**Background**

A supplier of classroom building kits wants a programmable camera robot. Pupils will clip it into cars and machines built from toy bricks, then teach it to recognise what it sees. They supply the wheels and motors; the robot supplies sight, screen, control and power. Teachers want one unit that works on a desk and needs no wiring beyond the motors' plugs.

**Goals**

- Recognise images on board, without a network.
- Show a colour image at least 24 mm square and respond to touch.
- Tilt the screen from 20° forward of upright to 80° back. The camera must look straight ahead or straight behind.
- Hold both settings by themselves when a button is pressed or the screen is tapped with 0.5 N.
- Drive two small DC motors at 0.3 A each.
- Use 1.5 W without motors and run for an hour that way on one battery.
- Keep the screen and radio alive while the battery is changed.

**Constraints**

- Volume: 3,000 a year.
- Works cost: at most 40 euros, tooling apart.
- Size with the screen upright and camera raised: 60 mm wide, 75 mm deep, 115 mm high.
- Mass with battery: at most 150 g.
- Supply: one 9 V block battery, IEC 6LR61, at most 48.5 × 26.5 × 17.5 mm, with snaps 12.7 mm apart. It may come out only with a tool.
- Toy bricks: 8 mm pitch, 4.8 mm pins, 4.85 mm holes. Beams must attach at the front, rear and both sides.
- Motor plugs: pins at 2.54 mm pitch. A plug turned round must do no harm.
- Programming by USB-C; storage on microSD.
- Use: dry classrooms, 5 to 35 °C, with falls from a 0.75 m desk.

**Design reasoning**

**What the classroom asks of it**

Two loads set the mechanics: fingers on the screen and falls from a desk. The screen must move easily by hand yet stay put under a button. Electrically, two motors at 0.3 A and 1.5 W of electronics load one small battery. I allow 0.4 A for each motor channel and 1.5 A in all.

**A battery lying down, a head standing up**

The battery decides the base. Laid flat and lengthwise, it gives a body 46 mm wide, 59 mm deep and 32.3 mm high. Upright it would add 31 mm, since 48.5 replaces 17.5, and bring the robot to 134 mm against a limit of 115. Laid crosswise, it would turn the 59 mm side across; with a 3.6 mm peg at each end that is 66 mm, over the 60 allowed. A second battery would help the motors, but 120 + 45 = 165 g breaks the mass limit.

Screen, camera and processors go into a separate head, 45.6 × 42 × 20 mm, on a hinge above the lid. A screen fixed in the base would be simpler but couldn't tilt. Servos could move head and camera, but they add cost and need room beside an axis only 7.2 mm above the lid. Both hinges are therefore set by hand.

**Holding the head against a finger**

The head weighs about 40 g, with its centre some 28 mm from the tilt axis: 0.04 × 9.81 × 28 = 11 N·mm. A 1.6 N key, 13.8 mm ahead of the axis, adds 22 N·mm. Near the forward stop, key and weight together ask for about 30. A 0.5 N tap at the top of the glass gives 0.5 × 40 = 20, or 31 with the head lying back.

A screw that simply squeezes plastic lugs would lose its force with little wear. I put two disc springs, 4.8 × 2.4 × 0.2 mm, bore to bore in a 0.45 mm seam. Free, the pair is 0.7 mm high; pressed into the seam it gives an estimated 60 N. Friction on the lug and between the discs holds 60 × (2 × 0.35 + 1.2 × 0.2) = about 56 N·mm. Discs of 0.17 mm would hold 37 N·mm when new, but only an estimated 25 after 0.1 mm of wear, against the 31 needed. The thicker pair keeps about 39 then, or 33 if the screw was set at its lower limit of 52. Turning the screen takes 56 / 40 = 1.4 N at the top of the glass, with the other hand on the base. The M2 pivot screw has its head in one lug and its thread in the other. Both lugs belong to the head, so tilting cannot unscrew it.

The camera arm needs less than 1 N·mm. A coil spring of 2.7 N/mm, shortened from 10.5 to 8 mm, presses its barrel sideways with 7 N. It lies inside the barrel, so the hinge stays 5.4 mm across.

**Letting the camera look behind**

The arm turns from 53° forward to 180° back. Its flex winds on a 2.4 mm radius, so 233° takes up 9.8 mm. A loop in the head's back rolls by half of that and keeps a 1.3 mm radius, 13 times the flex's thickness. A slip ring or loose cable would take more room. The slot is 13.2 mm wide because the 12.5 mm contact end must pass through it at assembly.

**Gripping toy bricks**

Eight split pegs, in pairs on all four sides, measure 5.1 mm across their lips. In a 4.85 mm hole each half gives 0.125 mm. The foot also takes eight loose pins. It is set back 4.5 mm from the body's front and rear, so a pin held by a beam against the body crosses that gap before it enters the foot. A pin latches 6.2 mm behind its collar, so here its lip stops 6.2 − 4.5 = 1.7 mm inside the hole and doesn't latch. With such a beam these holes only locate; the pegs do the holding.

**Nine mouldings**

At 3,000 a year, injection moulding suits the price better than printing, because pegs, bosses, bores and grille come out of the tool finished. Tub, lid, hatch, bracket and keys are ABS. The head's shell and back, the arm and its cover are PC-ABS, which is tougher for thin edges and hinge lugs. The outer walls of tub and lid have 0.7° of draft. The tub parts through the middle of its pegs, so the upright splits release. The hinge bores of bracket and arm are formed by pins that meet inside.

The glass tape, battery pads and board insulator are die-cut. The flip spring is coiled from music wire.

**Power from a weak battery**

The driver board lies over the battery, with a fuse, reverse-polarity protection, a dual bridge and a 5 V converter. A linear regulator would turn (9 − 5) × 0.25 = 1 W into heat, and 3.2 W at the 0.8 A peaks, so I use a switching converter. With the vision module at full speed the electronics would take 0.2 + 0.2 × 3.3 / 5 = 0.33 A at 5 V. With the converter's losses the battery would then give about 9 × 0.22 = 2 W, over the 1.5 W allowed. The software therefore runs the module slower, so that the electronics take 0.33 × 1.5 / 2 = 0.25 A at 5 V. That is about 1.5 / 9 = 0.167 A from the battery, or 550 / 167 = 3.3 hours on paper.

A 150 mAh pouch cell in the head carries the main board while the base has no battery. The vision board stops during that time.

**Boards, bought parts and wiring**

The head holds two boards 5 mm apart. Guide pins on the back cover line up their connector before it meets. The vision processor is a bought module with its own flash and converters, which avoids developing that circuit for a small volume. Display, touch glass, camera, speaker and antenna are bought too.

A 13-way flex and a red and black 5 V pair leave the base through one window and run in the open to the head. The flex is 45 mm long, with 10 mm spare when the head lies right back. The battery lead is 125 mm long, so the battery comes out with its snap attached. Lead plugs in the base have two and three ways and can't be swapped. The motor sockets' supplies are arranged symmetrically, so a reversed plug meets the same ones.

**Putting it together and opening it again**

1. Inserts and front pad go into the tub, then the wired driver board.
2. The bracket is screwed to the lid. Flex and lead pass through the window, and four M2 screws close the base.
3. The arm is pinned to the head's back, its flex is latched, and the vision board is screwed down.
4. Keys, speaker, antenna, screen, cell and main board go into the shell, in that order.
5. The base flex is latched in the open head, and four screws close it.
6. The head goes onto its bracket, the disc springs are pushed down into their seam, and the pivot screw is set to 52 to 60 N·mm. A locking patch keeps the setting. Then the 5 V lead is plugged into the head.
7. The battery slides in from the rear, and two screws hold the hatch. They run in brass inserts because every battery change turns them.

**Check against the brief**

- Size: met; 53.2 × 66.1 mm over the pegs and 103 mm high, against 60 × 75 × 115.
- Mass: met by estimate, 120 g of 150.
- Image: met, 27.7 mm square against 24.
- Screen tilt: met with the lid's sockets empty, 28° forward to 98° back from upright, against 20° and 80°. With the camera folded behind, its pod meets the lid a few degrees sooner. With usual plugs in, it is missed: 80° back leaves 13.6 mm above the motor sockets for a 14 mm housing and its wires. The buyer must be asked for angled plugs, or the sockets must move.
- Camera: met with the screen upright, straight ahead and 180° back. With the screen 80° back, the lens stays 80 − 53 = 27° above straight ahead, and with the screen 20° forward it stays 20° above straight behind; the arm must turn further both ways if the buyer wants those views.
- Holding: met on paper, 52 N·mm at the bottom of the setting range against 31. After 0.1 mm of wear I estimate that 33 N·mm remains, too near 31 to count as holding, so the screw must be reset before then. The camera's hinge holds an estimated 6 N·mm against less than 1. Both to be tested.
- Motors: each channel allows 0.4 A. How far the battery's voltage sags with both motors at 0.3 A is to be tested.
- On-board recognition and touch: provided; to be tested.
- 1.5 W: not yet shown. The estimate, converter's losses included, comes to just 1.5 W with nothing to spare, and that with the vision module slowed to 0.25 A on the 5 V side for all the electronics. Its speed is to be set by measuring what the battery gives, and this may cost recognition speed. One hour: calculated; to be tested. With both motors at 0.3 A the battery gives 550 / 767 = 43 minutes on paper, and less in practice.
- Battery change with screen and radio alive: to be tested at the radio's current peaks. They take 0.5 × 3.3 / 3.7 = 0.45 A, three times the cell's one-hour rate, so it must be rated for that. It charges only from USB; charging from the base must be added if teachers are to need no cable.
- Battery size and tool access: met; the room is 27 mm wide and 17.65 mm high for 26.5 × 17.5, the pads take up the length, and two screws hold the hatch. USB-C and microSD: sockets provided; programming and storage to be tested.
- Beams: pitch and hole size met on all four sides. The 3.6 mm pegs latch in thin beams only; in thick ones they hold by friction, which is to be tested.
- Motor plugs: pitch met; reversed plugs to be tested.
- Falls and temperature: to be tested. Ribs beside the foam pads stop the battery after 0.8 mm.
- Volume: the moulded parts suit 3,000 a year.
- Cost: not costed; parts, moulding and assembly must be priced against the 40 euros before release. Hand-set hinges, moulded fastening features and the bought vision module serve it.

Three further weak spots stay open. The exposed cables need a guard, the head's plastic stops need a soft pad, and the tilt torque, set by hand on every unit, needs a gauge at assembly. A fourth is worse, since the robot must work on a desk, and there it misses the need. Standing alone on its foot, it is close to tipping back under a 0.5 N tap at the top of the glass: 0.5 × 79 = 40 N·mm about the foot's rear edge, roughly what its weight resists. The foot must reach further back, by a length to be worked out on the weighed robot with the screen fully forward, where the tap's lever is longest. That moves its rear pin holes, and the hatch's bosses, now cored from under the step behind the foot, must be cored another way.

**Too short a foot against a tap**

The model that follows still has the shorter foot. It holds up the robot's release, because pupils will tap the screen from the first lesson.

design.py (build123d, millimetres) builds the pieces and their assembly, and ends with product, the parts list, where each made piece names the folder of its shop programs. Its other words: bodies: what moves as one, the first standing still; joins: how the copies of a body hold; joints: a tree, each at 0 in the pose drawn; holds_by: the pair that keeps a setting, or hand, or load; flexible: thin and springy; stops: copies that meet at the end of a range; springs: their two ends; cables: drawn only; order: each copy with the way it comes from, and how far; show: about six seconds of the product at work; bends: pressed aside as the other moves; yearly: how many are made in a year; spec: the ratings, loads, sizes and flows of such a product; tools: tool points with their payload. Part 1 of 2:

FILE: design.py
"""Programmable AI camera robot: a watch-style head with a flip camera, hinged on a battery base for toy bricks."""

import collections
import functools
import math

from build123d import *


DRAFT = 0.7
PLAY = 0.1
LEAD_IN = 0.3
INNER_R = 0.5  # between the inside of a wall and its floor

# Toy-brick standard: 8 mm pitch, 4.8 mm pins, 4.85 mm holes with a barrel 6.2 long
BRICK_PITCH, PEG_D, PIN_HOLE_D, PIN_HOLE_Z = 8, 4.8, 4.85, 3.3
PEG_LENGTH, PEG_SPLIT, PEG_LIP, PEG_SPREAD, PEG_Z = 3.6, 1.7, 0.3, 0.15, 17  # the lip latches in the far counterbore of a thin beam, 3.1 from the wall
PIN_HOLE_DEPTH, PIN_LIP_D, PIN_LIP_ROOM = 6.2, 5.3, 1.6  # a pin's lip springs out behind the barrel
PEG_ROW = [-BRICK_PITCH / 2, BRICK_PITCH / 2]
PIN_HOLE_ROW = [BRICK_PITCH * (k - 1.5) for k in range(4)]

# Base
BASE_W, BASE_D, BASE_R, BASE_H = 46, 59, 6.5, 32.3
FOOT_W, FOOT_D, FOOT_R, FOOT_H = 43.6, 50, 5.5, 6.2
SILL_Z, SEAM_Z = 7.5, 27.9
BASE_WALL, FOOT_WALL, LID_T, TONGUE = 1.9, 1.6, 2, 0.9
LID_CHAMFER, LID_RING_D = 1.2, 4
LID_SCREW, LID_SCREW_L, LID_HEAD, LID_RING_L = 2, 10, (3.5, 1.3), 1.5  # JIS B 1111 pan heads, which the chin clears
POST_X, POST_FRONT, POST_REAR = 17.5, -23.3, 20.7
POSTS = [(x, y) for y in (POST_FRONT, POST_REAR) for x in (-POST_X, POST_X)]  # each takes a lid screw
POST_D, RIB = 5, 1.2
CABLE_WINDOW = (0, -19.8, 23, 5)  # x, y, width, depth
PORT_X, PORT_Y, EXPANSION_Y = 9.3, 10, 23.2
LID_WINDOWS = [CABLE_WINDOW, (-PORT_X, PORT_Y, 3.2, 13.4), (PORT_X, PORT_Y, 3.2, 13.4), (0, EXPANSION_Y, 13.6, 5.8)]  # 0.3 free round plugs of 2.54 mm pitch
HATCH_W, HATCH_T, EAR_R, HATCH_SCREW_X, HATCH_SCREW_Z = 35.6, 1.7, 2.5, 17.5, 17.5
HATCH_SEAT = BASE_D / 2 - HATCH_T - PLAY
BOSS_CORE_Y = HATCH_SEAT - 1.8
HATCH_SCREW, HATCH_SCREW_L, HATCH_HEAD, HATCH_INSERT_L = 1.6, 5, 3, 3  # ISO 7046 screws in inserts, since every change of battery turns them
DRIVER_Z, DRIVER_W, DRIVER_D, DRIVER_T = 25.4, 41.2, 54, 1
DRIVER_TOP = DRIVER_Z + DRIVER_T

# IEC 6LR61 battery, with snaps 12.7 apart
BATTERY_W, BATTERY_L, BATTERY_H, TERMINAL_H, TERMINAL_PITCH = 26.5, 48.5, 17.5, 2.1, 12.7
PAD, PAD_T, PAD_SQUEEZE = (20, 10, 1), 3, 1  # width, height, radius; one at each end: the two take up the 2 mm by which batteries differ
PAD_RIB_X, PAD_RIB_H = PAD[0] / 2 + 1, 1.2  # the ribs beside a pad take the battery's weight in a fall
FRONT_WALL, SNAP_T, GUIDE_X = -27.35, 2.15, BATTERY_W / 2 + 0.9
BATTERY_FRONT, BATTERY_Z = FRONT_WALL + PAD_T - PAD_SQUEEZE, SILL_Z + BATTERY_H / 2
SNAP_Y = BATTERY_FRONT + BATTERY_L + 0.4
INSULATOR, INSULATOR_T = (26, 53.4, 1), 0.25

# Hinges
TILT_Y, TILT_Z, TILT_SCREW = -11, 39.5, 2
BARREL_R, FLIP_SCREW = 2.7, 1.6  # in both hinges, lugs and knuckle form one barrel
KNUCKLE_W, LUG_W, FORK_PLAY, PIVOT_LENGTH = 11.5, 3.1, 0.2, 16
LUG_IN = KNUCKLE_W / 2 + FORK_PLAY
LUG_OUT = LUG_IN + LUG_W
TILT_NECK, TILT_SEAM = 0.25, 0.15  # how far a lug's neck widens toward the head; the broken edge of the knuckle's ends
PIVOT_PLAY, PIVOT_INSERT_L = 0.2, 3
HEAD_X = {screw: 0.8 * screw - LUG_OUT for screw in (TILT_SCREW, FLIP_SCREW)}  # where each pivot screw's head bears, sunk in the left lug
DISC_D, DISC_BORE, DISC_T, DISC_SEAM = 4.8, 2.4, 0.2, 0.45  # two disc springs, each 0.35 high when free, in the tilt's left seam
BUSH_D, BUSH_L, BUSH_PRESS = 3, 3.5, 0.08  # in the flip
SPRING_WIRE, SPRING_D, SPRING_COILS, SPRING_FREE, SPRING_L = 0.4, 2.6, 9, 10.5, 8  # in the flip
SPRING_X = HEAD_X[FLIP_SCREW] + BUSH_L
BRACKET_W, BRACKET_T, BRACKET_FOOT, BRACKET_SCREW_X = 24, 4.6, 2.3, 10
BRACKET_POCKET, STUD_X = 2.2, 3.2
LEAN = 3

# Head: x right, y up, z from the back face toward the screen. Its outlines are one rectangle, rounded by a radius.
HEAD_OFFSET = 1
CORE_W, CORE_H, HEAD_D = 28, 24.4, 20
BACK_R, BACK_H, BACK_EDGE, BACK_WALL = 8, 3, 2.1, 1.3
REAR_R, BELLY_R, BELLY_Z, FRONT_R, FRONT_EDGE, GLASS_R = 8.1, 8.8, 9.5, 6.9, 0.5, 5.7
ROOM_R, BACK_ROOM_R, LIP_Z = 7, 5.9, 3.9
HINGE_Z, CHIN_Y, FLIP_Y = -1.6, -21.8, 20.5
HINGE_X = -HEAD_OFFSET
CASE_SCREW_X, CASE_SCREW_Y, CASE_SCREW_SINK = 17.2, 16.3, 1.5
CASE_SCREWS = [(sx * CASE_SCREW_X, sy * CASE_SCREW_Y) for sx in (-1, 1) for sy in (-1, 1)]
MOUNT_X = 18
BACK_HOLES = [(HINGE_X + x, y) for x in (-10.7, 10.7) for y in (-9, 8)]
DOME_AT, DOME_R = (HINGE_X, -8.5), 4.5
LAMP_AT, VENT_W, VENT_FOOT = (HINGE_X, -0.8), 7, -16.1
MICROPHONES = [(10.8, 13.6), (12.6, -14.7), (-12, -14.7)]
POWER_AT, HEADER_AT = (-17.45, -8.3), (8.6, 16.6)
GLASS_T, TAPE_T = 0.9, 0.2
LEDGE_Z = HEAD_D - GLASS_T - TAPE_T
IMAGE, IMAGE_AT = 27.7, (-0.4, 0.2)
TAPE_WINDOW = (IMAGE + 0.5, IMAGE, 0.5)
DISPLAY_W, DISPLAY_H, DISPLAY_T, DISPLAY_X = 33.7, 31.5, 2, 0.8  # 1.54 inch module
DISPLAY_Z = LEDGE_Z - DISPLAY_T
POCKET_Z = DISPLAY_Z - 0.3
GLASS_X, TOUCH_Y, TAPE_NOTCH = CORE_W / 2 + GLASS_R, -9.5, 0.4
TOUCH_NOTCH = (DISPLAY_X + DISPLAY_W / 2, GLASS_X, TOUCH_Y - 2.2, TOUCH_Y + 2.2)  # the touch panel's tail passes tape and ledge at the glass's edge
CELL_W, CELL_L, CELL_T, CELL_AT = 25, 27, 3, (1, -2)  # with its protection board
SPEAKER_L, SPEAKER_W, SPEAKER_T, SPEAKER_Z = 15, 6, 2.5, 14
GRILLE_PITCH, GRILLE_ROWS, GRILLE_D = 1.6, (13.6, 15.8), 0.9
ANTENNA_L, ANTENNA_W, ANTENNA_T, ANTENNA_X, ANTENNA_Z = 20, 5, 0.2, -3, 14  # inside the chin, clear of boards, cell and display
VISION_Z, STACK, HEAD_BOARD_W, HEAD_BOARD_T = 4.2, 5, 39.8, 0.8
MAIN_Z = VISION_Z + HEAD_BOARD_T + STACK
MAIN_TOP = MAIN_Z + HEAD_BOARD_T
MAIN_SCREWS = [(-17.3, -10), (-17.3, 10), (17.3, 4.6)]
VISION_SCREWS = [(-17.8, 6.2), (16.8, -6.2)]
GUIDE_PINS, GUIDE_D = [(13.6, 4.4), (13.2, -12.1)], 2  # through both boards: they line up the stack connector before it meets
MODULE_AT, MODULE_W, MODULE_H = (-2.2, -1.1), 25.4, 3.3  # Sipeed M1
BOSS_D, CASE_SCREW, BOARD_SCREW = 3.3, 1.7, 1.4
SLIDE_IN = 1.6
USB_X, USB_MOUTH, USB_W, USB_H, USB_L = 8.5, 20.6, 8.94, 3.2, 7.35  # USB Type-C receptacle; a seated plug's grip clears the shell
CARD_Y, CARD_MOUTH, CARD_GUIDE, CARD_SOCKET_H, RESET_Y = -4, (14, 1.8), (11.4, 1.2), 1.45, 10  # microSD, 11 wide and 1 thick
CARD_Z = MAIN_Z - CARD_SOCKET_H / 2
KEY_XS, KEY_Z, KEY_L, KEY_W = (-10.5, -2.5), 12.2, 5.4, 3.2
KEY_H, KEY_FLANGE, KEY_PLAY, KEY_TRAVEL = 2.95, 0.65, 0.25, 0.2
KEY_FOOT = CORE_H / 2 + ROOM_R - 0.1 - KEY_PLAY - KEY_FLANGE
SIDE_SLOT, SCOOP_R, SCOOP_DEPTH = 20.5, 14, 1

# Camera arm: x along its hinge, y up the stem, z the way the lens looks
LENS_UP, POD_R, POD_FRONT, STEM_T, LENS_HOLE = 13.8, 7.4, 4.7, 3, 7
POD_WALL, COVER_T, COVER_INSET, COVER_FOOT = 1.1, 1, 1, 3.1
STEM_RIB, STEM_PANEL, NECK_BLEND = 1.1, 0.4, 2
CAMERA_W = 8
COVER_TOP = COVER_T - STEM_T / 2

# Flexes
CAMERA_FLEX_W, CAMERA_FLEX_T, GROOVE_R = 7.2, 0.1, 2.35  # it lies in a groove of the barrel, so the lugs meet the lid and it doesn't
TAIL_W, TAIL_T, TAIL_L = 12.5, 0.3, 3.5  # the stiffened end of 24 ways at 0.5 mm
FLEX_WAY_W, FLEX_WAY_Z, FLEX_SLOT_Y = CAMERA_FLEX_W + 0.8, 1, 16.3  # the slot in the head's back and the channel behind it
LOOP_Y = 5.2  # the loop in that channel rolls from 6.3 to 1.4 as the arm flips, and stays 13 thicknesses in radius
BASE_FLEX_X, FLEX_WAYS, FLEX_PITCH, FLEX_T = 9.2, 13, 0.3, 0.15

# Sockets on the boards: x, y, turn; each opens toward -y before it is turned
LEAD_PITCH = 1.5  # Pico-Lock
BATTERY_SOCKET, FIVE_VOLT_SOCKET, DRIVER_FLEX_SOCKET = (-15.5, -2, 0), (-4, CABLE_WINDOW[1] - LEAD_PITCH / 2, 90), (BASE_FLEX_X, -14.8, 0)
DISPLAY_SOCKET, TOUCH_SOCKET, CELL_SOCKET, SPEAKER_SOCKET = (-2.5, 2.2, 270), (6.5, TOUCH_Y, 270), (-14.3, 3.4, 180), (-14.3, -3.4, 0)
USB_SOCKET, CARD_SOCKET, ANTENNA_SOCKET = (USB_X, USB_MOUTH - USB_L / 2, 180), (14, CARD_Y, 90), (1.25, -15.8, 0)
KEY_SWITCHES = [(x, KEY_FOOT - 2.1, 180) for x in KEY_XS]
HEAD_FLEX_SOCKET, STACK_SOCKET = (BASE_FLEX_X - HEAD_OFFSET, -13.3, 0), (15.5, 9.6, 0)
CAMERA_SOCKET = (HINGE_X, 12, 0)

TILT = Pos(0, TILT_Y, TILT_Z)
HEAD = TILT * Rot(90 - LEAN, 0, 0) * Pos(HEAD_OFFSET, -CHIN_Y, -HINGE_Z)
ARM = HEAD * Pos(HINGE_X, FLIP_Y, HINGE_Z)
UP = (Align.CENTER, Align.CENTER, Align.MIN)
DOWN = (Align.CENTER, Align.CENTER, Align.MAX)
SLOPE = math.tan(math.radians(DRAFT))


def block(x0, x1, y0, y1, z0, z1):
    return Solid.make_box(abs(x1 - x0), abs(y1 - y0), abs(z1 - z0), Plane((min(x0, x1), min(y0, y1), min(z0, z1))))


def rod(d, start, way, length):
    return Solid.make_cylinder(d / 2, length, Plane(start, z_dir=way))


def drafted(w, d, r, z0, z1, at=(0, 0), draft=DRAFT, blend=0):
    """A rounded block that has its size at z0 and narrows toward z1, where its edges may be blended."""
    with BuildPart() as part:
        with BuildSketch(Plane((*at, z0), x_dir=(1, 0, 0), z_dir=(0, 0, math.copysign(1, z1 - z0)))):
            RectangleRounded(w, d, r) if r else Rectangle(w, d)
        extrude(amount=abs(z1 - z0), taper=draft)
        if blend:
            fillet(edges().group_by(Axis.Z)[-1 if z1 > z0 else 0], blend)
    return part.part


def post(d, z0, z1, at):
    """A round boss or cored hole that has its diameter at z1 and grows by the draft toward z0."""
    return Solid.make_cone(d / 2 + abs(z1 - z0) * SLOPE, d / 2, abs(z1 - z0), Plane((*at, z0), z_dir=(0, 0, math.copysign(1, z1 - z0))))


def bore(d, start, way, depth):
    """A hole with a lead-in at its mouth."""
    mouth = Solid.make_cone(d / 2 + LEAD_IN, d / 2, LEAD_IN, Plane(start, z_dir=way))
    return mouth.fuse(rod(d, start, way, depth))


def pilot(screw, at, mouth, floor):
    """A drafted hole for a thread-forming screw."""
    d, depth = 0.77 * screw, abs(floor - mouth)
    return post(d - depth * SLOPE, mouth, floor, at).fuse(bore(d, (*at, mouth), (0, 0, floor - mouth), LEAD_IN))


def head_outline(r, z0, z1, draft=0, blend=0):
    return drafted(CORE_W + 2 * r, CORE_H + 2 * r, r, z0, z1, draft=draft, blend=blend)


@functools.cache
def peg():
    """A split toy-brick pin along z, rooted half a millimetre in its wall: a slim shank that flares into a lip, with a lead-in at its tip.
    Each half of the lip has the pin's radius and is set outward, so the two are 5.1 across and close to a circle in a hole."""
    lip, shank = PEG_D / 2, PEG_D / 2 - PEG_LIP
    with BuildPart() as half:
        with BuildSketch(Plane.XZ):
            Polygon((0, -0.5), (shank, -0.5), (shank, PEG_LENGTH - 0.75), (lip, PEG_LENGTH - 0.35), (lip, PEG_LENGTH - 0.2), (lip - PEG_SPREAD, PEG_LENGTH), (0, PEG_LENGTH), align=None)
        revolve(axis=Axis.Z)
        split(bisect_by=Plane.YZ)
    with BuildPart() as part:
        with PolarLocations(PEG_SPREAD, 2):
            add(half.part)
        add(drafted(PEG_SPLIT, 2 * PEG_D, 0, PEG_LENGTH, -0.1, draft=1, blend=0.5), mode=Mode.SUBTRACT)
    return part.part


# ---------------------------------------------------------------- base

def hatch_outline(grow, y0, y1):
    with BuildPart() as part:
        with BuildSketch(Plane.XZ.offset(-y0)):
            with Locations((0, (SILL_Z + SEAM_Z) / 2)):
                Rectangle(HATCH_W + 2 * grow, SEAM_Z - SILL_Z - 2 * PLAY + 2 * grow)
            with Locations((-HATCH_SCREW_X, HATCH_SCREW_Z), (HATCH_SCREW_X, HATCH_SCREW_Z)):
                Circle(EAR_R + grow)
        extrude(amount=y0 - y1)
    return part.part


def pin_holes(side, beyond=0):
    return [rod(PIN_HOLE_D, (x, side * (FOOT_D / 2 - PIN_HOLE_DEPTH - 0.2), PIN_HOLE_Z), (0, side, 0), PIN_HOLE_DEPTH + 0.7 + beyond) for x in PIN_HOLE_ROW]


def lip_rooms():
    """Where the lips of the pins latch"""
    y = FOOT_D / 2 - PIN_HOLE_DEPTH - PIN_LIP_ROOM / 2
    return [drafted(PIN_LIP_D + 0.2, PIN_LIP_ROOM, 0, SILL_Z, PIN_HOLE_Z - PIN_LIP_D / 2, (x, side * y)) for x in PIN_HOLE_ROW for side in (-1, 1)]


def hatch_bores():
    mouths = [(x, HATCH_SEAT, HATCH_SCREW_Z) for x in (-HATCH_SCREW_X, HATCH_SCREW_X)]
    return [rod(HATCH_SCREW + 1, at, (0, -1, 0), HATCH_INSERT_L).fuse(rod(HATCH_SCREW + 0.2, at, (0, -1, 0), HATCH_INSERT_L + 1.3)) for at in mouths]


def boss_cores(grow=0.0):
    """They hollow the hatch's bosses from under the step"""
    return [post(2.1 + 2 * grow, FOOT_H - 0.5, HATCH_SCREW_Z - 3.5 + grow, (side * (HATCH_SCREW_X + 1.2), BOSS_CORE_Y)) for side in (-1, 1)]


def tub_body(inset=0.0):
    with BuildPart() as part:
        for end in (SEAM_Z, FOOT_H + inset):
            add(drafted(BASE_W - 2 * inset, BASE_D - 2 * inset, BASE_R - inset, PEG_Z, end))
        add(drafted(FOOT_W - 2 * inset, FOOT_D - 2 * inset, FOOT_R - inset, FOOT_H + inset, inset))
    return part.part


def make_tub():
    top, floor, shrink = SEAM_Z + 1, FOOT_WALL, (SEAM_Z - PEG_Z) * SLOPE
    cross_y = FOOT_D / 2 - PIN_HOLE_DEPTH - PIN_LIP_ROOM - RIB / 2 - 0.2
    with BuildPart() as ribs:  # posts, the battery's guides and rails, the bosses of the pin holes and the walls behind them
        for x, y in POSTS:
            add(post(POST_D, floor - 0.3, DRIVER_Z, (x, y)))
            add(drafted(4, RIB + 0.4, 0, floor - 0.3, DRIVER_Z - 1, (math.copysign(POST_X + 3, x), y), 0.55))
        for side in (-1, 1):
            add(drafted(4.7, 7, 0, floor - 0.3, HATCH_SCREW_Z + 2.3, (side * HATCH_SCREW_X, POST_REAR + 4.8)))
            add(drafted(3, 3, 0, FOOT_H, HATCH_SCREW_Z - 2.3, (side * (HATCH_SCREW_X + 3), BOSS_CORE_Y)))
            add(drafted(RIB + 0.2, 24, 0, floor - 0.3, BATTERY_Z - 4, (side * GUIDE_X, -1)))
            add(drafted(RIB + 0.2, 3, 0, FOOT_H, BATTERY_Z + 4, (side * PAD_RIB_X, FRONT_WALL + PAD_RIB_H - 1.5)))
            add(drafted(RIB + 0.2, 2 * cross_y, 0, floor - 0.3, SILL_Z, (side * BRICK_PITCH, 0)))
            add(drafted(4 * BRICK_PITCH - 2, RIB, 0, floor - 0.3, SILL_Z, (0, side * cross_y)))
            for x in PIN_HOLE_ROW:
                add(drafted(BRICK_PITCH - 1.1, PIN_HOLE_DEPTH + 0.2, 0, floor - 0.3, SILL_Z, (x, side * (FOOT_D - PIN_HOLE_DEPTH - 0.2) / 2)))
        add(tub_body(0.5), mode=Mode.INTERSECT)
    with BuildPart() as part:
        add(tub_body())
        add(drafted(BASE_W - 2 * (BASE_WALL - TONGUE + shrink), BASE_D - 2 * (BASE_WALL - TONGUE + shrink), BASE_R - BASE_WALL + TONGUE - shrink, SEAM_Z, top))
        add(drafted(BASE_W - 2 * (BASE_WALL + shrink), BASE_D - 2 * (BASE_WALL + shrink), BASE_R - BASE_WALL - shrink, top, SILL_Z, draft=0.55, blend=INNER_R), mode=Mode.SUBTRACT)
        add(drafted(FOOT_W - 2 * FOOT_WALL, FOOT_D - 2 * FOOT_WALL, FOOT_R - FOOT_WALL, SILL_Z, floor, blend=INNER_R), mode=Mode.SUBTRACT)
        add(block(-HATCH_W / 2 - PLAY, HATCH_W / 2 + PLAY, BASE_D / 2 - 3, BASE_D, SILL_Z, top), mode=Mode.SUBTRACT)
        add(ribs.part)
        roots = edges().filter_by(Plane.XY).filter_by_position(Axis.Z, floor - 0.01, floor + 0.01)
        fillet(roots.filter_by_position(Axis.X, -GUIDE_X - RIB, GUIDE_X + RIB).filter_by_position(Axis.Y, -cross_y, cross_y), INNER_R)
        for x, y in POSTS:
            add([bore(3, (x, y, DRIVER_Z), (0, 0, -1), 4), post(2.4, DRIVER_Z, SILL_Z if y < 0 else floor + 1, (x, y))], mode=Mode.SUBTRACT)
        add([hatch_outline(PLAY, HATCH_SEAT, BASE_D), *hatch_bores(), *boss_cores(), *pin_holes(-1), *pin_holes(1)], mode=Mode.SUBTRACT)
        add(lip_rooms(), mode=Mode.SUBTRACT)
        for at in PEG_ROW:
            add(Pos(at, -BASE_D / 2, PEG_Z) * Rot(90, 0, 0) * peg())
            for side in (-1, 1):
                add(Pos(side * BASE_W / 2, at, PEG_Z) * Rot(0, 0, side * 90) * Rot(90, 0, 0) * peg())
    return part.part


def make_lid():
    shrink, under = (SEAM_Z - PEG_Z) * SLOPE, BASE_H - LID_T
    w, d, r = BASE_W - 2 * shrink, BASE_D - 2 * shrink, BASE_R - shrink
    skirt = BASE_WALL - TONGUE - PLAY
    with BuildPart() as room:
        add(drafted(w - 2 * BASE_WALL, d - 2 * BASE_WALL, r - BASE_WALL, SEAM_Z, under, blend=INNER_R))
        add(drafted(w - 2 * skirt, d - 2 * skirt, r - skirt, SEAM_Z, SEAM_Z + 1 + PLAY))
    with BuildPart() as part:
        add(drafted(w, d, r, SEAM_Z, BASE_H))
        chamfer(edges().group_by(Axis.Z)[-1], LID_CHAMFER)
        add(room.part, mode=Mode.SUBTRACT)
        for at in POSTS:  # the bosses clamp the driver board on the posts
            add(post(LID_RING_D + 1.2, under + 0.3, DRIVER_TOP, at))
            add([post(LID_SCREW + 0.2, BASE_H, DRIVER_TOP, at), rod(LID_RING_D, (*at, BASE_H), (0, 0, -1), LID_RING_L)], mode=Mode.SUBTRACT)
        for side in (-1, 1):
            add(post(4, under + 0.3, DRIVER_TOP + 0.4, (side * BRACKET_SCREW_X, TILT_Y)))
            add(bore(1.55, (side * BRACKET_SCREW_X, TILT_Y, BASE_H), (0, 0, -1), 6), mode=Mode.SUBTRACT)
            add(post(BRACKET_POCKET - 0.3, BASE_H - 0.3, BASE_H + 2, (side * STUD_X, TILT_Y)))  # locates the bracket
        for x, y, width, depth in LID_WINDOWS:
            add(drafted(width, depth, 0.2, BASE_H, under, (x, y)), mode=Mode.SUBTRACT)
    return part.part


def make_hatch():
    face = HATCH_SEAT + HATCH_T
    with BuildPart() as part:
        for end in (SEAM_Z, SILL_Z):  # its face has the tub's draft, both ways from the pegs
            add(drafted(BASE_W, 2 * face, 0, PEG_Z, end))
        add(hatch_outline(0, HATCH_SEAT, BASE_D), mode=Mode.INTERSECT)
        for x in PEG_ROW:
            add(Pos(x, face, PEG_Z) * Rot(-90, 0, 0) * peg())
        for x in (-PAD_RIB_X, PAD_RIB_X):
            add(Pos(x, HATCH_SEAT, BATTERY_Z) * Rot(90, 0, 0) * drafted(RIB, 12, 0, -0.3, PAD_RIB_H))
        for x in (-HATCH_SCREW_X, HATCH_SCREW_X):
            add(rod(HATCH_SCREW + 0.3, (x, face, HATCH_SCREW_Z), (0, -1, 0), HATCH_T), mode=Mode.SUBTRACT)
            add(Solid.make_cone(HATCH_SCREW / 2 + 1, HATCH_SCREW / 2, 1, Plane((x, face, HATCH_SCREW_Z), z_dir=(0, -1, 0))), mode=Mode.SUBTRACT)
    return part.part


def die_cut(outline, thickness):
    with BuildPart() as part:
        with BuildSketch():
            RectangleRounded(*outline)
        extrude(amount=thickness)
    return part.part


def make_battery_pad():
    """Self-adhesive foam, drawn unsqueezed"""
    return die_cut(PAD, PAD_T)


def make_board_insulator():
    """Self-adhesive film between the driver board and the battery's can"""
    return die_cut(INSULATOR, INSULATOR_T)


def bracket_pockets():
    """What the slide below forms: the notches in the foot's ends and rear edge, the pocket in the column and the screw holes."""
    return [*(block(side * (BRACKET_SCREW_X + 0.5), side * BRACKET_W / 2, -BRACKET_POCKET / 2, BRACKET_POCKET / 2, 0, 1.2) for side in (-1, 1)),
            *(block(side * 3, side * 4.6, BRACKET_T / 2 - 0.5, BRACKET_T / 2, 0, 0.4) for side in (-1, 1)),
            drafted(2 * STUD_X + BRACKET_POCKET, BRACKET_POCKET - 0.1, 0, 0, TILT_Z - BASE_H - BARREL_R - 0.2),
            *(rod(2.2, (x, 0, 0), (0, 0, 1), BRACKET_FOOT) for x in (-BRACKET_SCREW_X, BRACKET_SCREW_X))]


def knuckle(left, edge):
    """A barrel along x, with chamfered ends. Its right end stands out to rub on the lug."""
    with BuildPart() as part:
        add(rod(2 * BARREL_R, (left, 0, 0), (1, 0, 0), LUG_IN - left))
        chamfer(edges().filter_by(GeomType.CIRCLE), edge)
    return part.part


def tilt_bores():
    """From the left, the cradle that stops the disc springs in line with the bore, and half of that bore; from the right, its other half"""
    rise, left, d = TILT_Z - BASE_H, DISC_SEAM - LUG_IN, TILT_SCREW + PIVOT_PLAY
    with BuildPart() as from_left:
        add(rod(DISC_D + PLAY, (-LUG_IN, 0, rise), (1, 0, 0), DISC_SEAM))
        add(block(-LUG_IN, left, -BARREL_R, BARREL_R, rise - 1.8, rise + BARREL_R))
        add(bore(d, (left, 0, rise), (1, 0, 0), -left))
    return [from_left.part, bore(d, (LUG_IN, 0, rise), (-1, 0, 0), LUG_IN)]


def make_bracket():
    """Stands on z = 0, under the tilt axis."""
    rise = TILT_Z - BASE_H
    with BuildPart() as part:
        Box(BRACKET_W, BRACKET_T, BRACKET_FOOT, align=UP)
        Box(KNUCKLE_W, BRACKET_T, rise, align=UP)
        with Locations((0, 0, rise)):
            add(knuckle(DISC_SEAM - LUG_IN, TILT_SEAM))
        add([*bracket_pockets(), *tilt_bores()], mode=Mode.SUBTRACT)
        for side in (-1, 1):  # the round ejector pad on each face
            add(rod(4.8, (0, side * BRACKET_T / 2, 3), (0, -side, 0), 0.25), mode=Mode.SUBTRACT)
    return part.part


# ---------------------------------------------------------------- head

TOP_WALL = Plane((0, 0, 0), x_dir=(-1, 0, 0), z_dir=(0, 1, 0))


def top_slot(length, width, x, z):
    """An opening with a flared mouth."""
    inner, flare = CORE_H / 2 + ROOM_R - 0.4, CORE_H / 2 + BELLY_R - 0.7
    with BuildPart() as part:
        with BuildSketch(TOP_WALL.offset(flare)) as slot:
            with Locations((-x, z)):
                SlotOverall(length + 0.4, width + 0.4)
        extrude(slot.sketch, amount=inner - flare)
        extrude(slot.sketch, amount=0.8, taper=-35)
    return part.part


def top_openings():
    return [top_slot(USB_W, USB_H, USB_X, MAIN_TOP + USB_H / 2), *(top_slot(KEY_L, KEY_W, x, KEY_Z) for x in KEY_XS)]


def right_openings():
    """The card's slot, which narrows to a guide in line with its socket, and the pin hole of the reset switch."""
    inner, face = CORE_W / 2 + ROOM_R - 0.4, CORE_W / 2 + BELLY_R
    with BuildPart() as slot:
        for x, size in ((inner, CARD_GUIDE), (face - 0.9, CARD_GUIDE), (face, CARD_MOUTH), (face + 1, CARD_MOUTH)):
            with BuildSketch(Plane.YZ.offset(x)):
                with Locations((CARD_Y, CARD_Z)):
                    Rectangle(*size)
        loft(ruled=True)
    return [slot.part, rod(1.2, (inner, RESET_Y, MAIN_TOP + 0.8), (1, 0, 0), face + 1 - inner)]


def grille():
    return [rod(GRILLE_D, (-CORE_W / 2 - ROOM_R + 0.4, GRILLE_PITCH * (k - 3), z), (-1, 0, 0), 3) for k in range(7) for z in GRILLE_ROWS]


def display_pocket(top=HEAD_D):
    return drafted(DISPLAY_W + 0.4, DISPLAY_H + 0.4, 1.2, top, POCKET_Z, (DISPLAY_X, IMAGE_AT[1]), 0)


def make_head_shell():
    shelf, wall_x, wall_y = LEDGE_Z - 1.2, CORE_W / 2 + ROOM_R, CORE_H / 2 + ROOM_R
    with BuildPart() as ribs:  # bosses and the speaker's cradle
        for x, y in CASE_SCREWS:
            to_corner = math.degrees(math.atan2(y - math.copysign(CORE_H / 2, y), x - math.copysign(CORE_W / 2, x)))
            add(Pos(x, y) * Rot(0, 0, to_corner) * drafted(BOSS_D + 4.2, BOSS_D + 0.2, 1.6, shelf + 0.3, VISION_Z, (2, 0)))
        for x, y in MAIN_SCREWS:
            add(post(BOSS_D - 0.2, shelf + 0.3, MAIN_TOP, (x, y)))
            add(drafted(4, RIB, 0, shelf + 0.3, MAIN_TOP, (x + math.copysign(2.5, x), y)))
        for side in (-1, 1):
            add(drafted(1.1, 3, 0, shelf + 0.3, MAIN_TOP + 2, (-wall_x + SPEAKER_T + 0.8, side * (SPEAKER_L / 2 + 0.3))))
        add(head_outline(ROOM_R + 0.3, BACK_H, shelf + 0.2), mode=Mode.INTERSECT)
    with BuildPart() as part:
        with BuildSketch(Plane.XZ):
            with BuildLine():
                x = CORE_W / 2
                ThreePointArc((x + REAR_R, BACK_H), (x + BELLY_R, BELLY_Z), (x + FRONT_R, HEAD_D))
                Polyline((x + FRONT_R, HEAD_D), (x + GLASS_R + PLAY, HEAD_D), (x + GLASS_R + PLAY, LEDGE_Z), (x + 1.5, LEDGE_Z), (x + 1.5, shelf), (x + ROOM_R - 0.7, shelf),
                         (x + ROOM_R - 0.13, SPEAKER_Z + SPEAKER_W / 2), (x + ROOM_R, BACK_H), (x + REAR_R, BACK_H))
            make_face()
            fillet(vertices().group_by(Axis.Y)[-1].sort_by(Axis.X)[-1], FRONT_EDGE)
        sweep(path=head_outline(ROOM_R, 0, 1).faces().sort_by(Axis.Z)[0].outer_wire())
        add(ribs.part)
        add([display_pocket(), block(*TOUCH_NOTCH, shelf, LEDGE_Z)], mode=Mode.SUBTRACT)
        add([pilot(CASE_SCREW, at, VISION_Z, VISION_Z + 9) for at in CASE_SCREWS], mode=Mode.SUBTRACT)
        add([pilot(BOARD_SCREW, at, MAIN_TOP, MAIN_TOP + 4.5) for at in MAIN_SCREWS], mode=Mode.SUBTRACT)
        add([*top_openings(), *right_openings(), *grille()], mode=Mode.SUBTRACT)
        with Locations((CORE_W / 2 + BELLY_R + SCOOP_R - SCOOP_DEPTH, CARD_Y, CARD_Z)):  # the finger scoop, ahead of the card slot
            add(Solid.make_sphere(SCOOP_R, angle1=0, angle2=90), mode=Mode.SUBTRACT)
        for side, depth in ((1, 3.2), (-1, 1.8)):  # the long slots in the rear edge
            add(block(side * (wall_x - 0.5), side * (wall_x + 3), -SIDE_SLOT / 2, SIDE_SLOT / 2, BACK_H, BACK_H + depth), mode=Mode.SUBTRACT)
        add(Pos(HEAD_FLEX_SOCKET[0], -wall_y - 1) * drafted(5, 3.5, 0, BACK_H, BACK_H + 3.2), mode=Mode.SUBTRACT)  # way out for the base flex
    return part.part


HINGES = [(CHIN_Y, TILT_SCREW), (FLIP_Y, FLIP_SCREW)]


def lug(x, y):
    """A round eye on a short neck, which joins it to the back's edge."""
    r, s, edge_y, root = BARREL_R, math.copysign(1, y), CORE_H / 2 + BACK_R, BACK_EDGE + 0.3
    widen, shoulder = (TILT_NECK, 0.15) if y == CHIN_Y else (0.05, 0.6)  # the neck leaves the eye at its shoulder, a share of its radius
    flank, foot = (y - s * r, HINGE_Z), (y - s * (r + widen), 0.8)
    with BuildPart() as part:
        with BuildSketch(Plane.YZ.offset(x)):
            with Locations((y, HINGE_Z)):
                Circle(r)
            neck = [flank, (y, HINGE_Z), (y + s * r * shoulder, HINGE_Z + r * math.sqrt(1 - shoulder ** 2)), (s * edge_y, root), (s * (edge_y - 1), root), foot]
            Polygon(*neck[::int(s)], align=None)
        extrude(amount=LUG_W, both=True)
        add(drafted(LUG_W + 0.16, 4 * r, 0, root, HINGE_Z - r - 1, (x, y), 0.55), mode=Mode.INTERSECT)
    return part.part


def lug_bores(side):
    """Seats for the inserts on the right; on the left for the screws' heads, the tilt screw's shank and the flip's bush."""
    out = []
    for y, screw in HINGES:
        mouth, inward = (HINGE_X + side * (LUG_OUT + PLAY), y, HINGE_Z), (-side, 0, 0)
        hole, seat = (screw + PLAY, LID_HEAD[0] + PLAY) if y == CHIN_Y else (BUSH_D - BUSH_PRESS, 2 * screw + PIVOT_PLAY)
        through = rod(screw + 1 if side > 0 else hole, mouth, inward, LUG_W + 2 * PLAY)
        out.append(through if side > 0 else through.fuse(rod(seat, mouth, inward, LUG_OUT + PLAY + HEAD_X[screw])))
    return out


def flex_way():
    """The camera flex's slot, wide enough for its tail, with a round edge into the channel where its loop rolls"""
    top, rim = BACK_WALL + INNER_R, FLIP_Y - BARREL_R + 0.2
    with BuildPart() as part:
        with BuildSketch(Plane.YZ.offset(HINGE_X)):
            Polygon((1.2, FLEX_WAY_Z), (FLEX_SLOT_Y, FLEX_WAY_Z), (FLEX_SLOT_Y, 0), (rim, 0), (rim, top), (1.2, top), align=None)
            fillet(vertices().sort_by_distance((FLEX_SLOT_Y, FLEX_WAY_Z))[0], 0.45)
        extrude(amount=FLEX_WAY_W / 2, both=True)
        add(block(HINGE_X - TAIL_W / 2 - 0.35, HINGE_X + TAIL_W / 2 + 0.35, FLEX_SLOT_Y, FLEX_SLOT_Y + 1.3, 0, top))
        add(block(HINGE_X - LUG_IN + PLAY, HINGE_X + LUG_IN - PLAY, FLEX_SLOT_Y, rim, 0, top))
    return part.part


@functools.cache
def guide_pin():
    """Its shoulder carries the vision board, and its point finds the main board"""
    r, shank_top = GUIDE_D / 2, MAIN_TOP + 0.8
    with BuildPart() as part:
        with BuildSketch(Plane.XZ):
            Polygon((0, VISION_Z), (r, VISION_Z), (r - 0.07, shank_top), (r / 2, shank_top + 1), (0, shank_top + 1), align=None)
        revolve(axis=Axis.Z)
        add(post(GUIDE_D + 0.8, BACK_WALL - 0.3, VISION_Z, (0, 0)))
    return part.part


def make_head_back():
    edge_x = CORE_W / 2 + BACK_R
    with BuildPart() as bosses:
        for at in CASE_SCREWS:
            add(post(4.6, BACK_WALL - 0.3, VISION_Z, at))
        for x in (-MOUNT_X, MOUNT_X):
            add(post(5, BACK_WALL - 0.3, VISION_Z, (x, 0)))
        for x, y in VISION_SCREWS:
            add(post(BOSS_D, BACK_WALL - 0.3, VISION_Z, (x, y)))
        add(head_outline(ROOM_R - 0.15, 0, VISION_Z), mode=Mode.INTERSECT)
    with BuildPart() as lip:  # it locates the shell
        add(head_outline(ROOM_R - 0.15, BACK_H, LIP_Z))
        chamfer(edges().group_by(Axis.Z)[-1], LEAD_IN)
    with BuildPart() as part:
        add(head_outline(BACK_R, 0, BACK_H))
        fillet(edges().group_by(Axis.Z)[0], BACK_EDGE)
        add(lip.part)
        add(head_outline(BACK_ROOM_R, LIP_Z, BACK_WALL, DRAFT, INNER_R), mode=Mode.SUBTRACT)
        add(bosses.part)
        with Locations(*GUIDE_PINS):
            add(guide_pin())
        for y, _ in HINGES:
            add(rod(2 * BARREL_R + 0.8, (HINGE_X - LUG_IN - 0.5, y, HINGE_Z), (1, 0, 0), 2 * LUG_IN + 1), mode=Mode.SUBTRACT)
            add([lug(HINGE_X + side * (LUG_IN + LUG_W / 2), y) for side in (-1, 1)])
            add(rod(2 * BARREL_R + 0.8, (HINGE_X - LUG_IN, y, HINGE_Z), (1, 0, 0), 2 * LUG_IN), mode=Mode.SUBTRACT)  # the faces that rub have no draft
        add([*lug_bores(-1), *lug_bores(1)], mode=Mode.SUBTRACT)
        for at in CASE_SCREWS:
            add([rod(3.5, (*at, 0), (0, 0, 1), CASE_SCREW_SINK), rod(CASE_SCREW + 0.3, (*at, 0), (0, 0, 1), VISION_Z)], mode=Mode.SUBTRACT)
        for x in (-MOUNT_X, MOUNT_X):
            add([rod(3, (x, 0, 0), (0, 0, 1), 3), rod(2.2, (x, 0, 0), (0, 0, 1), VISION_Z)], mode=Mode.SUBTRACT)
        add([pilot(BOARD_SCREW, at, VISION_Z, 0.7) for at in VISION_SCREWS], mode=Mode.SUBTRACT)
        for at in BACK_HOLES:
            add([rod(PIN_HOLE_D, (*at, 0), (0, 0, 1), BACK_WALL), rod(5.9, (*at, 0), (0, 0, 1), 0.35)], mode=Mode.SUBTRACT)
        for at, d in [(DOME_AT, 2 * DOME_R + 0.4), (LAMP_AT, 3.4), *((at, 1) for at in MICROPHONES)]:
            add(rod(d, (*at, 0), (0, 0, 1), BACK_WALL), mode=Mode.SUBTRACT)
        with BuildSketch():
            with Locations(DOME_AT):
                Rectangle(VENT_W, DOME_AT[1] - VENT_FOOT, align=(Align.CENTER, Align.MAX))
            with Locations(POWER_AT):
                Rectangle(PH_W + 0.3, PH_L + 0.4)
            with Locations(HEADER_AT):
                Rectangle(12.4, 2.3)
        extrude(amount=BACK_WALL + INNER_R, mode=Mode.SUBTRACT)
        add(flex_way(), mode=Mode.SUBTRACT)
        with Locations(*[(sx * edge_x, sy * 12, BACK_H) for sx in (-1, 1) for sy in (-1, 1)]):  # notches to prise it off
            Box(1.6, 1.2, BACK_H, align=DOWN, mode=Mode.SUBTRACT)
    return part.part


def make_key():
    """Stands on its flange, which the wall traps."""
    with BuildPart() as part:
        with BuildSketch():
            SlotOverall(KEY_L + 1.6, KEY_W + 1.2)
        extrude(amount=KEY_FLANGE)
        with BuildSketch():
            SlotOverall(KEY_L, KEY_W)
        extrude(amount=KEY_H)
        fillet(edges().group_by(Axis.Z)[-1], 0.5)
    return part.part


def make_glass_tape():
    """The black adhesive frame that bonds the glass to the display and to the shell's ledge."""
    with BuildPart() as part:
        add(head_outline(GLASS_R, 0, TAPE_T))
        add(drafted(*TAPE_WINDOW, 0, TAPE_T, IMAGE_AT, 0), mode=Mode.SUBTRACT)
        add(block(GLASS_X - TAPE_NOTCH, GLASS_X, *TOUCH_NOTCH[2:], 0, TAPE_T), mode=Mode.SUBTRACT)
    return part.part


# ---------------------------------------------------------------- camera arm

def keyhole(inset, foot, z0, z1):
    with BuildPart() as part:
        with BuildSketch(Plane.XY.offset(z0)):
            with Locations((0, LENS_UP)):
                Circle(POD_R - inset)
            with Locations((0, foot)):
                Rectangle(KNUCKLE_W - 2 * inset, LENS_UP - foot, align=(Align.CENTER, Align.MIN))
            fillet(vertices().group_by(Axis.Y)[1], NECK_BLEND + inset)
        extrude(amount=z1 - z0)
    return part.part


def flip_bores():
    """From the left for bush and spring, from the right for the screw"""
    mouth, floor, r = (-KNUCKLE_W / 2, 0, 0), SPRING_X + SPRING_L, (SPRING_D + PLAY / 2) / 2
    depth = floor + KNUCKLE_W / 2
    bush = bore(BUSH_D + PIVOT_PLAY, mouth, (1, 0, 0), SPRING_X + KNUCKLE_W / 2 + FORK_PLAY)
    spring = Solid.make_cone(r + depth * math.tan(math.radians(0.55)), r, depth, Plane(mouth, z_dir=(1, 0, 0)))
    return [bush.fuse(spring), bore(FLIP_SCREW + PIVOT_PLAY, (LUG_IN, 0, 0), (-1, 0, 0), LUG_IN - floor)]


def make_flip_spring():
    return make_sleeve(SPRING_D - 2 * SPRING_WIRE, SPRING_D, SPRING_L)


def make_camera_arm():
    rear, ceiling, panel_x = -STEM_T / 2, POD_FRONT - POD_WALL, KNUCKLE_W / 2 - STEM_RIB
    with BuildPart() as pod:
        add(Solid.make_cone(POD_R, POD_R - 0.1, POD_FRONT - STEM_T / 2, Plane((0, LENS_UP, STEM_T / 2))))
        fillet(edges().group_by(Axis.Z)[-1], 0.6)
    with BuildPart() as panel:  # sunk between the ribs of the stem's front
        add(block(-panel_x, panel_x, 0, LENS_UP, STEM_T / 2 - STEM_PANEL, STEM_T / 2))
        add(rod(2 * POD_R, (0, LENS_UP, 0), (0, 0, 1), STEM_T), mode=Mode.SUBTRACT)
    with BuildPart() as room:
        add(post(2 * (POD_R - POD_WALL - 0.3), COVER_TOP, ceiling, (0, LENS_UP)))
        for x, y, w, h in ((-5.7, 0, 3, 1), (5.7, 0, 3, 1), (0, 5.7, 1, 3)):
            add(block(x - w / 2, x + w / 2, LENS_UP + y - h / 2, LENS_UP + y + h / 2, COVER_TOP + 1.3, ceiling), mode=Mode.SUBTRACT)
        add(block(-FLEX_WAY_W / 2, FLEX_WAY_W / 2, 0, LENS_UP, rear, 0))
        add(keyhole(COVER_INSET - PLAY, COVER_FOOT - PLAY, rear, COVER_TOP))
    with BuildPart() as groove:  # as far round the barrel as the flex ever winds
        with BuildSketch(Plane.YZ):
            Circle(BARREL_R + PLAY)
            Circle(GROOVE_R, mode=Mode.SUBTRACT)
            with Locations((-1.3, 0)):
                Rectangle(2 * BARREL_R, 2 * BARREL_R, align=(Align.MIN, Align.MIN), mode=Mode.SUBTRACT)
        extrude(amount=FLEX_WAY_W / 2, both=True)
    with BuildPart() as part:
        add(keyhole(0, 0, rear, STEM_T / 2))
        add(pod.part)
        add([panel.part, room.part], mode=Mode.SUBTRACT)
        add(knuckle(-KNUCKLE_W / 2, LEAD_IN))
        add([groove.part, *flip_bores(), bore(LENS_HOLE - 0.3, (0, LENS_UP, POD_FRONT), (0, 0, -1), POD_WALL)], mode=Mode.SUBTRACT)
    return part.part


def make_camera_cover():
    with BuildPart() as part:
        add(keyhole(COVER_INSET, COVER_FOOT, -STEM_T / 2, COVER_TOP))
    return part.part


# ---------------------------------------------------------------- boards

def board(corners, radius, thickness, holes):
    """holes: a diameter and its places, for each size."""
    with BuildPart() as part:
        with BuildSketch():
            Polygon(*corners, align=None)
            fillet(vertices(), radius)
            for d, places in holes:
                with Locations(*places):
                    Circle(d / 2, mode=Mode.SUBTRACT)
        extrude(amount=thickness)
    return part.part


NOTCH_X, NOTCH_Y, BOARD_X = CASE_SCREW_X - 2.1, CASE_SCREW_Y - 2.6, HEAD_BOARD_W / 2
CARD_EDGE, USB_EDGE, MAIN_FOOT, VISION_Y = 20.5, 18.9, -17.2, 18.3
MAIN_OUTLINE = [(-NOTCH_X, MAIN_FOOT), (NOTCH_X, MAIN_FOOT), (NOTCH_X, -12.6), (CARD_EDGE, -12.6), (CARD_EDGE, NOTCH_Y), (NOTCH_X, NOTCH_Y), (NOTCH_X, USB_EDGE), (1.6, USB_EDGE), (1.6, 17.7),
                (-NOTCH_X, 17.7), (-NOTCH_X, NOTCH_Y), (-BOARD_X, NOTCH_Y), (-BOARD_X, -12.6), (-NOTCH_X, -12.6)]
VISION_OUTLINE = [(-NOTCH_X + 0.4, -VISION_Y), (NOTCH_X - 0.4, -VISION_Y), (NOTCH_X - 0.4, -NOTCH_Y), (BOARD_X, -NOTCH_Y), (BOARD_X, NOTCH_Y), (NOTCH_X - 0.4, NOTCH_Y), (NOTCH_X - 0.4, VISION_Y),
                  (-NOTCH_X + 0.4, VISION_Y), (-NOTCH_X + 0.4, NOTCH_Y), (-BOARD_X, NOTCH_Y), (-BOARD_X, -NOTCH_Y), (-NOTCH_X - 1, -NOTCH_Y), (-NOTCH_X + 0.4, -NOTCH_Y - 1.4)]
DRIVER_OUTLINE = [(-DRIVER_W / 2, -DRIVER_D / 2), (DRIVER_W / 2, -DRIVER_D / 2), (DRIVER_W / 2, DRIVER_D / 2), (-DRIVER_W / 2, DRIVER_D / 2)]
DRIVER_R = 4.2
LEAD_SLOT = (BATTERY_SOCKET[0], -13, 4.5, 8)  # the battery lead comes up here: x, y, width, length


def make_driver_board():
    with BuildPart() as part:
        add(board(DRIVER_OUTLINE, DRIVER_R, DRIVER_T, [(LID_SCREW + 0.2, POSTS)]))
        add(drafted(*LEAD_SLOT[2:], 1, 0, DRIVER_T, LEAD_SLOT[:2], 0), mode=Mode.SUBTRACT)
    return part.part


def make_main_board():
    return board(MAIN_OUTLINE, 0.5, HEAD_BOARD_T, [(BOARD_SCREW + 0.3, MAIN_SCREWS), (GUIDE_D + PLAY, GUIDE_PINS)])

def make_vision_board():
    return board(VISION_OUTLINE, 0.5, HEAD_BOARD_T, [(BOARD_SCREW + 0.3, VISION_SCREWS), (GUIDE_D + PLAY, GUIDE_PINS)])


# ---------------------------------------------------------------- bought parts

def cross_recess(size, top):
    with BuildPart() as part:
        with BuildSketch(Plane.XZ, Plane.YZ):
            Polygon((-size / 2, top + 0.1), (-size / 6, top - 0.45 * size), (size / 6, top - 0.45 * size), (size / 2, top + 0.1), align=None)
        extrude(amount=size / 10, both=True)
    return part.part


def make_pan_screw(d, length, tapping=False, head=None):
    head_d, head_h = head or ((1.9 * d, 0.83 * d) if tapping else (2 * d, 0.8 * d))
    tip = (0.1 * d, 0.8 * d) if tapping else (0.38 * d, 0.12 * d)
    with BuildPart() as part:
        with BuildSketch(Plane.XZ):
            with BuildLine():
                Polyline((0.3 * head_d, head_h), (0, head_h), (0, -length), (tip[0], -length), (d / 2, tip[1] - length), (d / 2, 0), (head_d / 2, 0), (head_d / 2, 0.45 * head_h))
                TangentArc((head_d / 2, 0.45 * head_h), (0.3 * head_d, head_h), tangent=(0, 1))
            make_face()
        revolve(axis=Axis.Z)
        add(cross_recess(1.15 * d, head_h), mode=Mode.SUBTRACT)
    return part.part


def make_hatch_screw():
    r, head = HATCH_SCREW / 2, HATCH_HEAD / 2
    with BuildPart() as part:
        with BuildSketch(Plane.XZ):
            Polygon((0, -HATCH_SCREW_L), (r - 0.2, -HATCH_SCREW_L), (r, 0.2 - HATCH_SCREW_L), (r, -1), (head, head - r - 1), (head, 0), (0, 0), align=None)
        revolve(axis=Axis.Z)
        add(cross_recess(HATCH_SCREW, 0), mode=Mode.SUBTRACT)
    return part.part


def make_insert(d, length):
    with BuildPart() as part:
        Cylinder((d + 1) / 2, length, align=DOWN)
        Cylinder(d / 2, length, align=DOWN, mode=Mode.SUBTRACT)
    return part.part


def make_sleeve(hole, d, length):
    with BuildPart() as part:
        Cylinder(d / 2, length, align=UP)
        Cylinder(hole / 2, length, align=UP, mode=Mode.SUBTRACT)
    return part.part


def make_disc_spring():
    """As fitted. Its outer rim stands on z = 0."""
    height = DISC_SEAM / 2
    with BuildPart() as part:
        with BuildSketch(Plane.XZ):
            Polygon((DISC_BORE / 2, height - DISC_T), (DISC_D / 2, 0), (DISC_D / 2, DISC_T), (DISC_BORE / 2, height), align=None)
        revolve(axis=Axis.Z)
    return part.part


def terminals(d_plus, d_minus, z0, z1):
    return [rod(d, (x, 0, z0), (0, 0, 1), z1 - z0) for d, x in ((d_plus, -TERMINAL_PITCH / 2), (d_minus, TERMINAL_PITCH / 2))]


def make_battery():
    """Stands on z = 0, terminals up"""
    with BuildPart() as part:
        add(drafted(BATTERY_W, BATTERY_H, 2.5, 0, BATTERY_L - TERMINAL_H, draft=0))
        add(terminals(5.7, 7.8, BATTERY_L - TERMINAL_H, BATTERY_L))
    return part.part


def make_battery_snap():
    """Its plate lies on z = 0 and its snaps hang below"""
    with BuildPart() as part:
        with BuildSketch():
            SlotOverall(25, 12.5)
        extrude(amount=SNAP_T)
        add(terminals(7.4, 9.2, -2, 0))
        add(terminals(5.7, 7.8, -2, -0.4), mode=Mode.SUBTRACT)
    return part.part


def make_cover_glass():
    with BuildPart() as part:
        add(head_outline(GLASS_R, 0, GLASS_T))
        chamfer(edges().group_by(Axis.Z)[-1], 0.2)
    return part.part


def make_display():
    with BuildPart() as part:
        add(drafted(DISPLAY_W, DISPLAY_H, 1, 0, DISPLAY_T, draft=0))
    return part.part


def make_cell():
    with BuildPart() as part:
        Box(CELL_W, CELL_L, CELL_T, align=UP)
        fillet(edges().filter_by(Axis.Y), 1)
    return part.part


def make_speaker():
    """Its gasket lies on z = 0"""
    with BuildPart() as part:
        add(drafted(SPEAKER_L, SPEAKER_W, 1, 0, SPEAKER_T, draft=0))
        add(drafted(SPEAKER_L - 2, SPEAKER_W - 1.6, 1, 0, 0.5, draft=0), mode=Mode.SUBTRACT)
    return part.part


def make_camera():
    back, shoulder, front = COVER_TOP + CAMERA_FLEX_T, POD_FRONT - POD_WALL - 0.2, POD_FRONT - 0.3
    with BuildPart() as part:
        with Locations((0, LENS_UP, back)):
            Box(CAMERA_W, CAMERA_W, 2, align=UP)
            Cylinder(3.8, shoulder - back, align=UP)
            Cylinder(3.1, front - back, align=UP)
        with Locations((0, LENS_UP, front)):
            with PolarLocations(3.1, 9):  # the notches by which it is focused
                Cylinder(0.5, 0.6, align=DOWN, mode=Mode.SUBTRACT)
            Cone(0.5, 1.1, 0.6, align=DOWN, mode=Mode.SUBTRACT)
    return part.part


def make_camera_flex():
    """Under the camera, down the stem and round the rear of the barrel."""
    outer = GROOVE_R + CAMERA_FLEX_T
    with BuildPart() as part:
        with BuildSketch(Plane.YZ):
            Circle(outer)
            with Locations((0, COVER_TOP + CAMERA_FLEX_T)):
                Rectangle(outer, 2 * outer, align=(Align.MIN, Align.MIN), mode=Mode.SUBTRACT)
            Rectangle(outer, outer, align=(Align.MAX, Align.MIN), mode=Mode.SUBTRACT)
            with Locations((0, COVER_TOP)):
                Rectangle(LENS_UP + CAMERA_W / 2, CAMERA_FLEX_T, align=(Align.MIN, Align.MIN))
            Circle(GROOVE_R, mode=Mode.SUBTRACT)
        extrude(amount=CAMERA_FLEX_W / 2, both=True)
    return part.part


TAIL_START = (FLEX_SLOT_Y + 1.25, 0.1)


def make_camera_tail():
    """The same flex inside the head: in at the slot, along the channel, round its loop and into the socket"""
    low, high, end = FLEX_WAY_Z + CAMERA_FLEX_T, VISION_Z - FLEX_24.level, CAMERA_SOCKET[1] - FLEX_24.front + FLEX_24.depth
    r = (high - low) / 2
    with BuildPart() as part:
        with BuildSketch(Plane.YZ):
            with BuildLine():
                RadiusArc(TAIL_START, (FLEX_SLOT_Y, low), -r)
                Line((FLEX_SLOT_Y, low), (LOOP_Y, low))
                ThreePointArc((LOOP_Y, low), (LOOP_Y - r, low + r), (LOOP_Y, high))
                Line((LOOP_Y, high), (end - 1, high))
                offset(amount=CAMERA_FLEX_T / 2, side=Side.BOTH)
            make_face()
        extrude(amount=CAMERA_FLEX_W / 2, both=True)
        add(block(-TAIL_W / 2, TAIL_W / 2, end - TAIL_L, end, high - TAIL_T / 2, high + TAIL_T / 2))
    return part.part


def make_vision_module():
    with BuildPart() as part:
        Box(MODULE_W, MODULE_W, 1, align=UP)
        add(drafted(MODULE_W - 2, MODULE_W - 2, 0.5, 1, MODULE_H, draft=0))
    return part.part


def make_antenna():
    with BuildPart() as part:
        Box(ANTENNA_L, ANTENNA_W, ANTENNA_T, align=UP)
    return part.part


COAX_D, COAX_LEVEL, COAX_GRIP = 0.81, 1.6, 3.2  # U.FL


def make_antenna_socket():
    with BuildPart() as part:
        Box(2.6, 2.6, 0.35, align=UP)
        Cylinder(1, 1.25, align=UP)
    return part.part


def make_antenna_plug():
    with BuildPart() as part:
        add([rod(2.5, (0, 0, 0.4), (0, 0, 1), 1.8), rod(1.1, (0, 0, COAX_LEVEL), (1, 0, 0), COAX_GRIP)])
        Cylinder(1 - PLUG_PRESS, 1.25, align=UP, mode=Mode.SUBTRACT)
    return part.part


SENSOR_D, SENSOR_H, SENSOR_RIM_D, SENSOR_RIM = 8.2, 4.5, 9.1, 0.4  # TO-5 can
SENSOR_LEAD, SENSOR_REACH = 0.5, 6.2


def make_motion_sensor():
    """Its three leads are bent outward onto pads, since the vision module lies on the board's other face."""
    top = SENSOR_LEAD + SENSOR_H
    with BuildPart() as part:
        with Locations((0, 0, SENSOR_LEAD)):
            Cylinder(SENSOR_D / 2, SENSOR_H, align=UP)
            fillet(edges().group_by(Axis.Z)[-1], 0.5)
            Cylinder(SENSOR_RIM_D / 2, SENSOR_RIM, align=UP)
        add(block(-2, 2, -1.5, 1.5, top - 0.1, top), mode=Mode.SUBTRACT)
        with PolarLocations(SENSOR_REACH - 2, 3, 180, 270):
            Box(4, SENSOR_LEAD, SENSOR_LEAD, align=UP)
    return part.part


def make_sensor_dome():
    """Pushed over the sensor's can, down to its rim; the head's back traps its collar."""
    foot = SENSOR_LEAD + SENSOR_RIM
    with BuildPart() as part:
        with Locations((0, 0, VISION_Z - BACK_WALL - 0.2)):
            Cylinder(DOME_R + 0.7, 0.5, align=DOWN)
        for r, mode in ((DOME_R, Mode.ADD), (SENSOR_D / 2 - PLUG_PRESS, Mode.SUBTRACT)):
            with BuildSketch(Plane.XZ):
                with BuildLine():
                    Polyline((0, VISION_Z + r), (0, foot), (r, foot), (r, VISION_Z))
                    TangentArc((r, VISION_Z), (0, VISION_Z + r), tangent=(0, 1))
                make_face()
            revolve(axis=Axis.Z, mode=mode)
    return part.part


def make_usb_socket():
    with BuildPart() as part:
        with BuildSketch(Plane.XZ):
            with Locations((0, USB_H / 2)):
                SlotOverall(USB_W, USB_H)
        extrude(amount=USB_L / 2, both=True)
        with BuildSketch(Plane.XZ.offset(USB_L / 2)):
            with Locations((0, USB_H / 2)):
                SlotOverall(8.34, 2.56)
        extrude(amount=-6.2, mode=Mode.SUBTRACT)
        add(block(-3.35, 3.35, 1 - USB_L / 2, USB_L / 2, USB_H / 2 - 0.35, USB_H / 2 + 0.35))
    return part.part


def make_socket(s):
    """A housing on z = 0 with a mouth toward -y."""
    with BuildPart() as part:
        add(block(-s.w / 2, s.w / 2, -s.front, s.back, 0, s.h))
        add(block(-s.mouth_w / 2, s.mouth_w / 2, -s.front, s.depth - s.front, s.level - s.mouth_h / 2, s.level + s.mouth_h / 2), mode=Mode.SUBTRACT)
    return part.part


def make_plug(s):
    """Drawn as it sits in the socket of these sizes."""
    low, high = s.level - s.mouth_h / 2, s.level + s.mouth_h / 2
    with BuildPart() as part:
        add(block(-s.mouth_w / 2 - PLUG_PRESS, s.mouth_w / 2 + PLUG_PRESS, -s.front, s.depth - s.front, low, high))
        add(block(-s.mouth_w / 2 - 0.4, s.mouth_w / 2 + 0.4, -s.front - PLUG_GRIP, -s.front, low, high))
    return part.part


# The housings of the sockets
Socket = collections.namedtuple("Socket", "w back front h mouth_w mouth_h depth level")
PLUG_GRIP, PLUG_PRESS = 1.2, 0.02
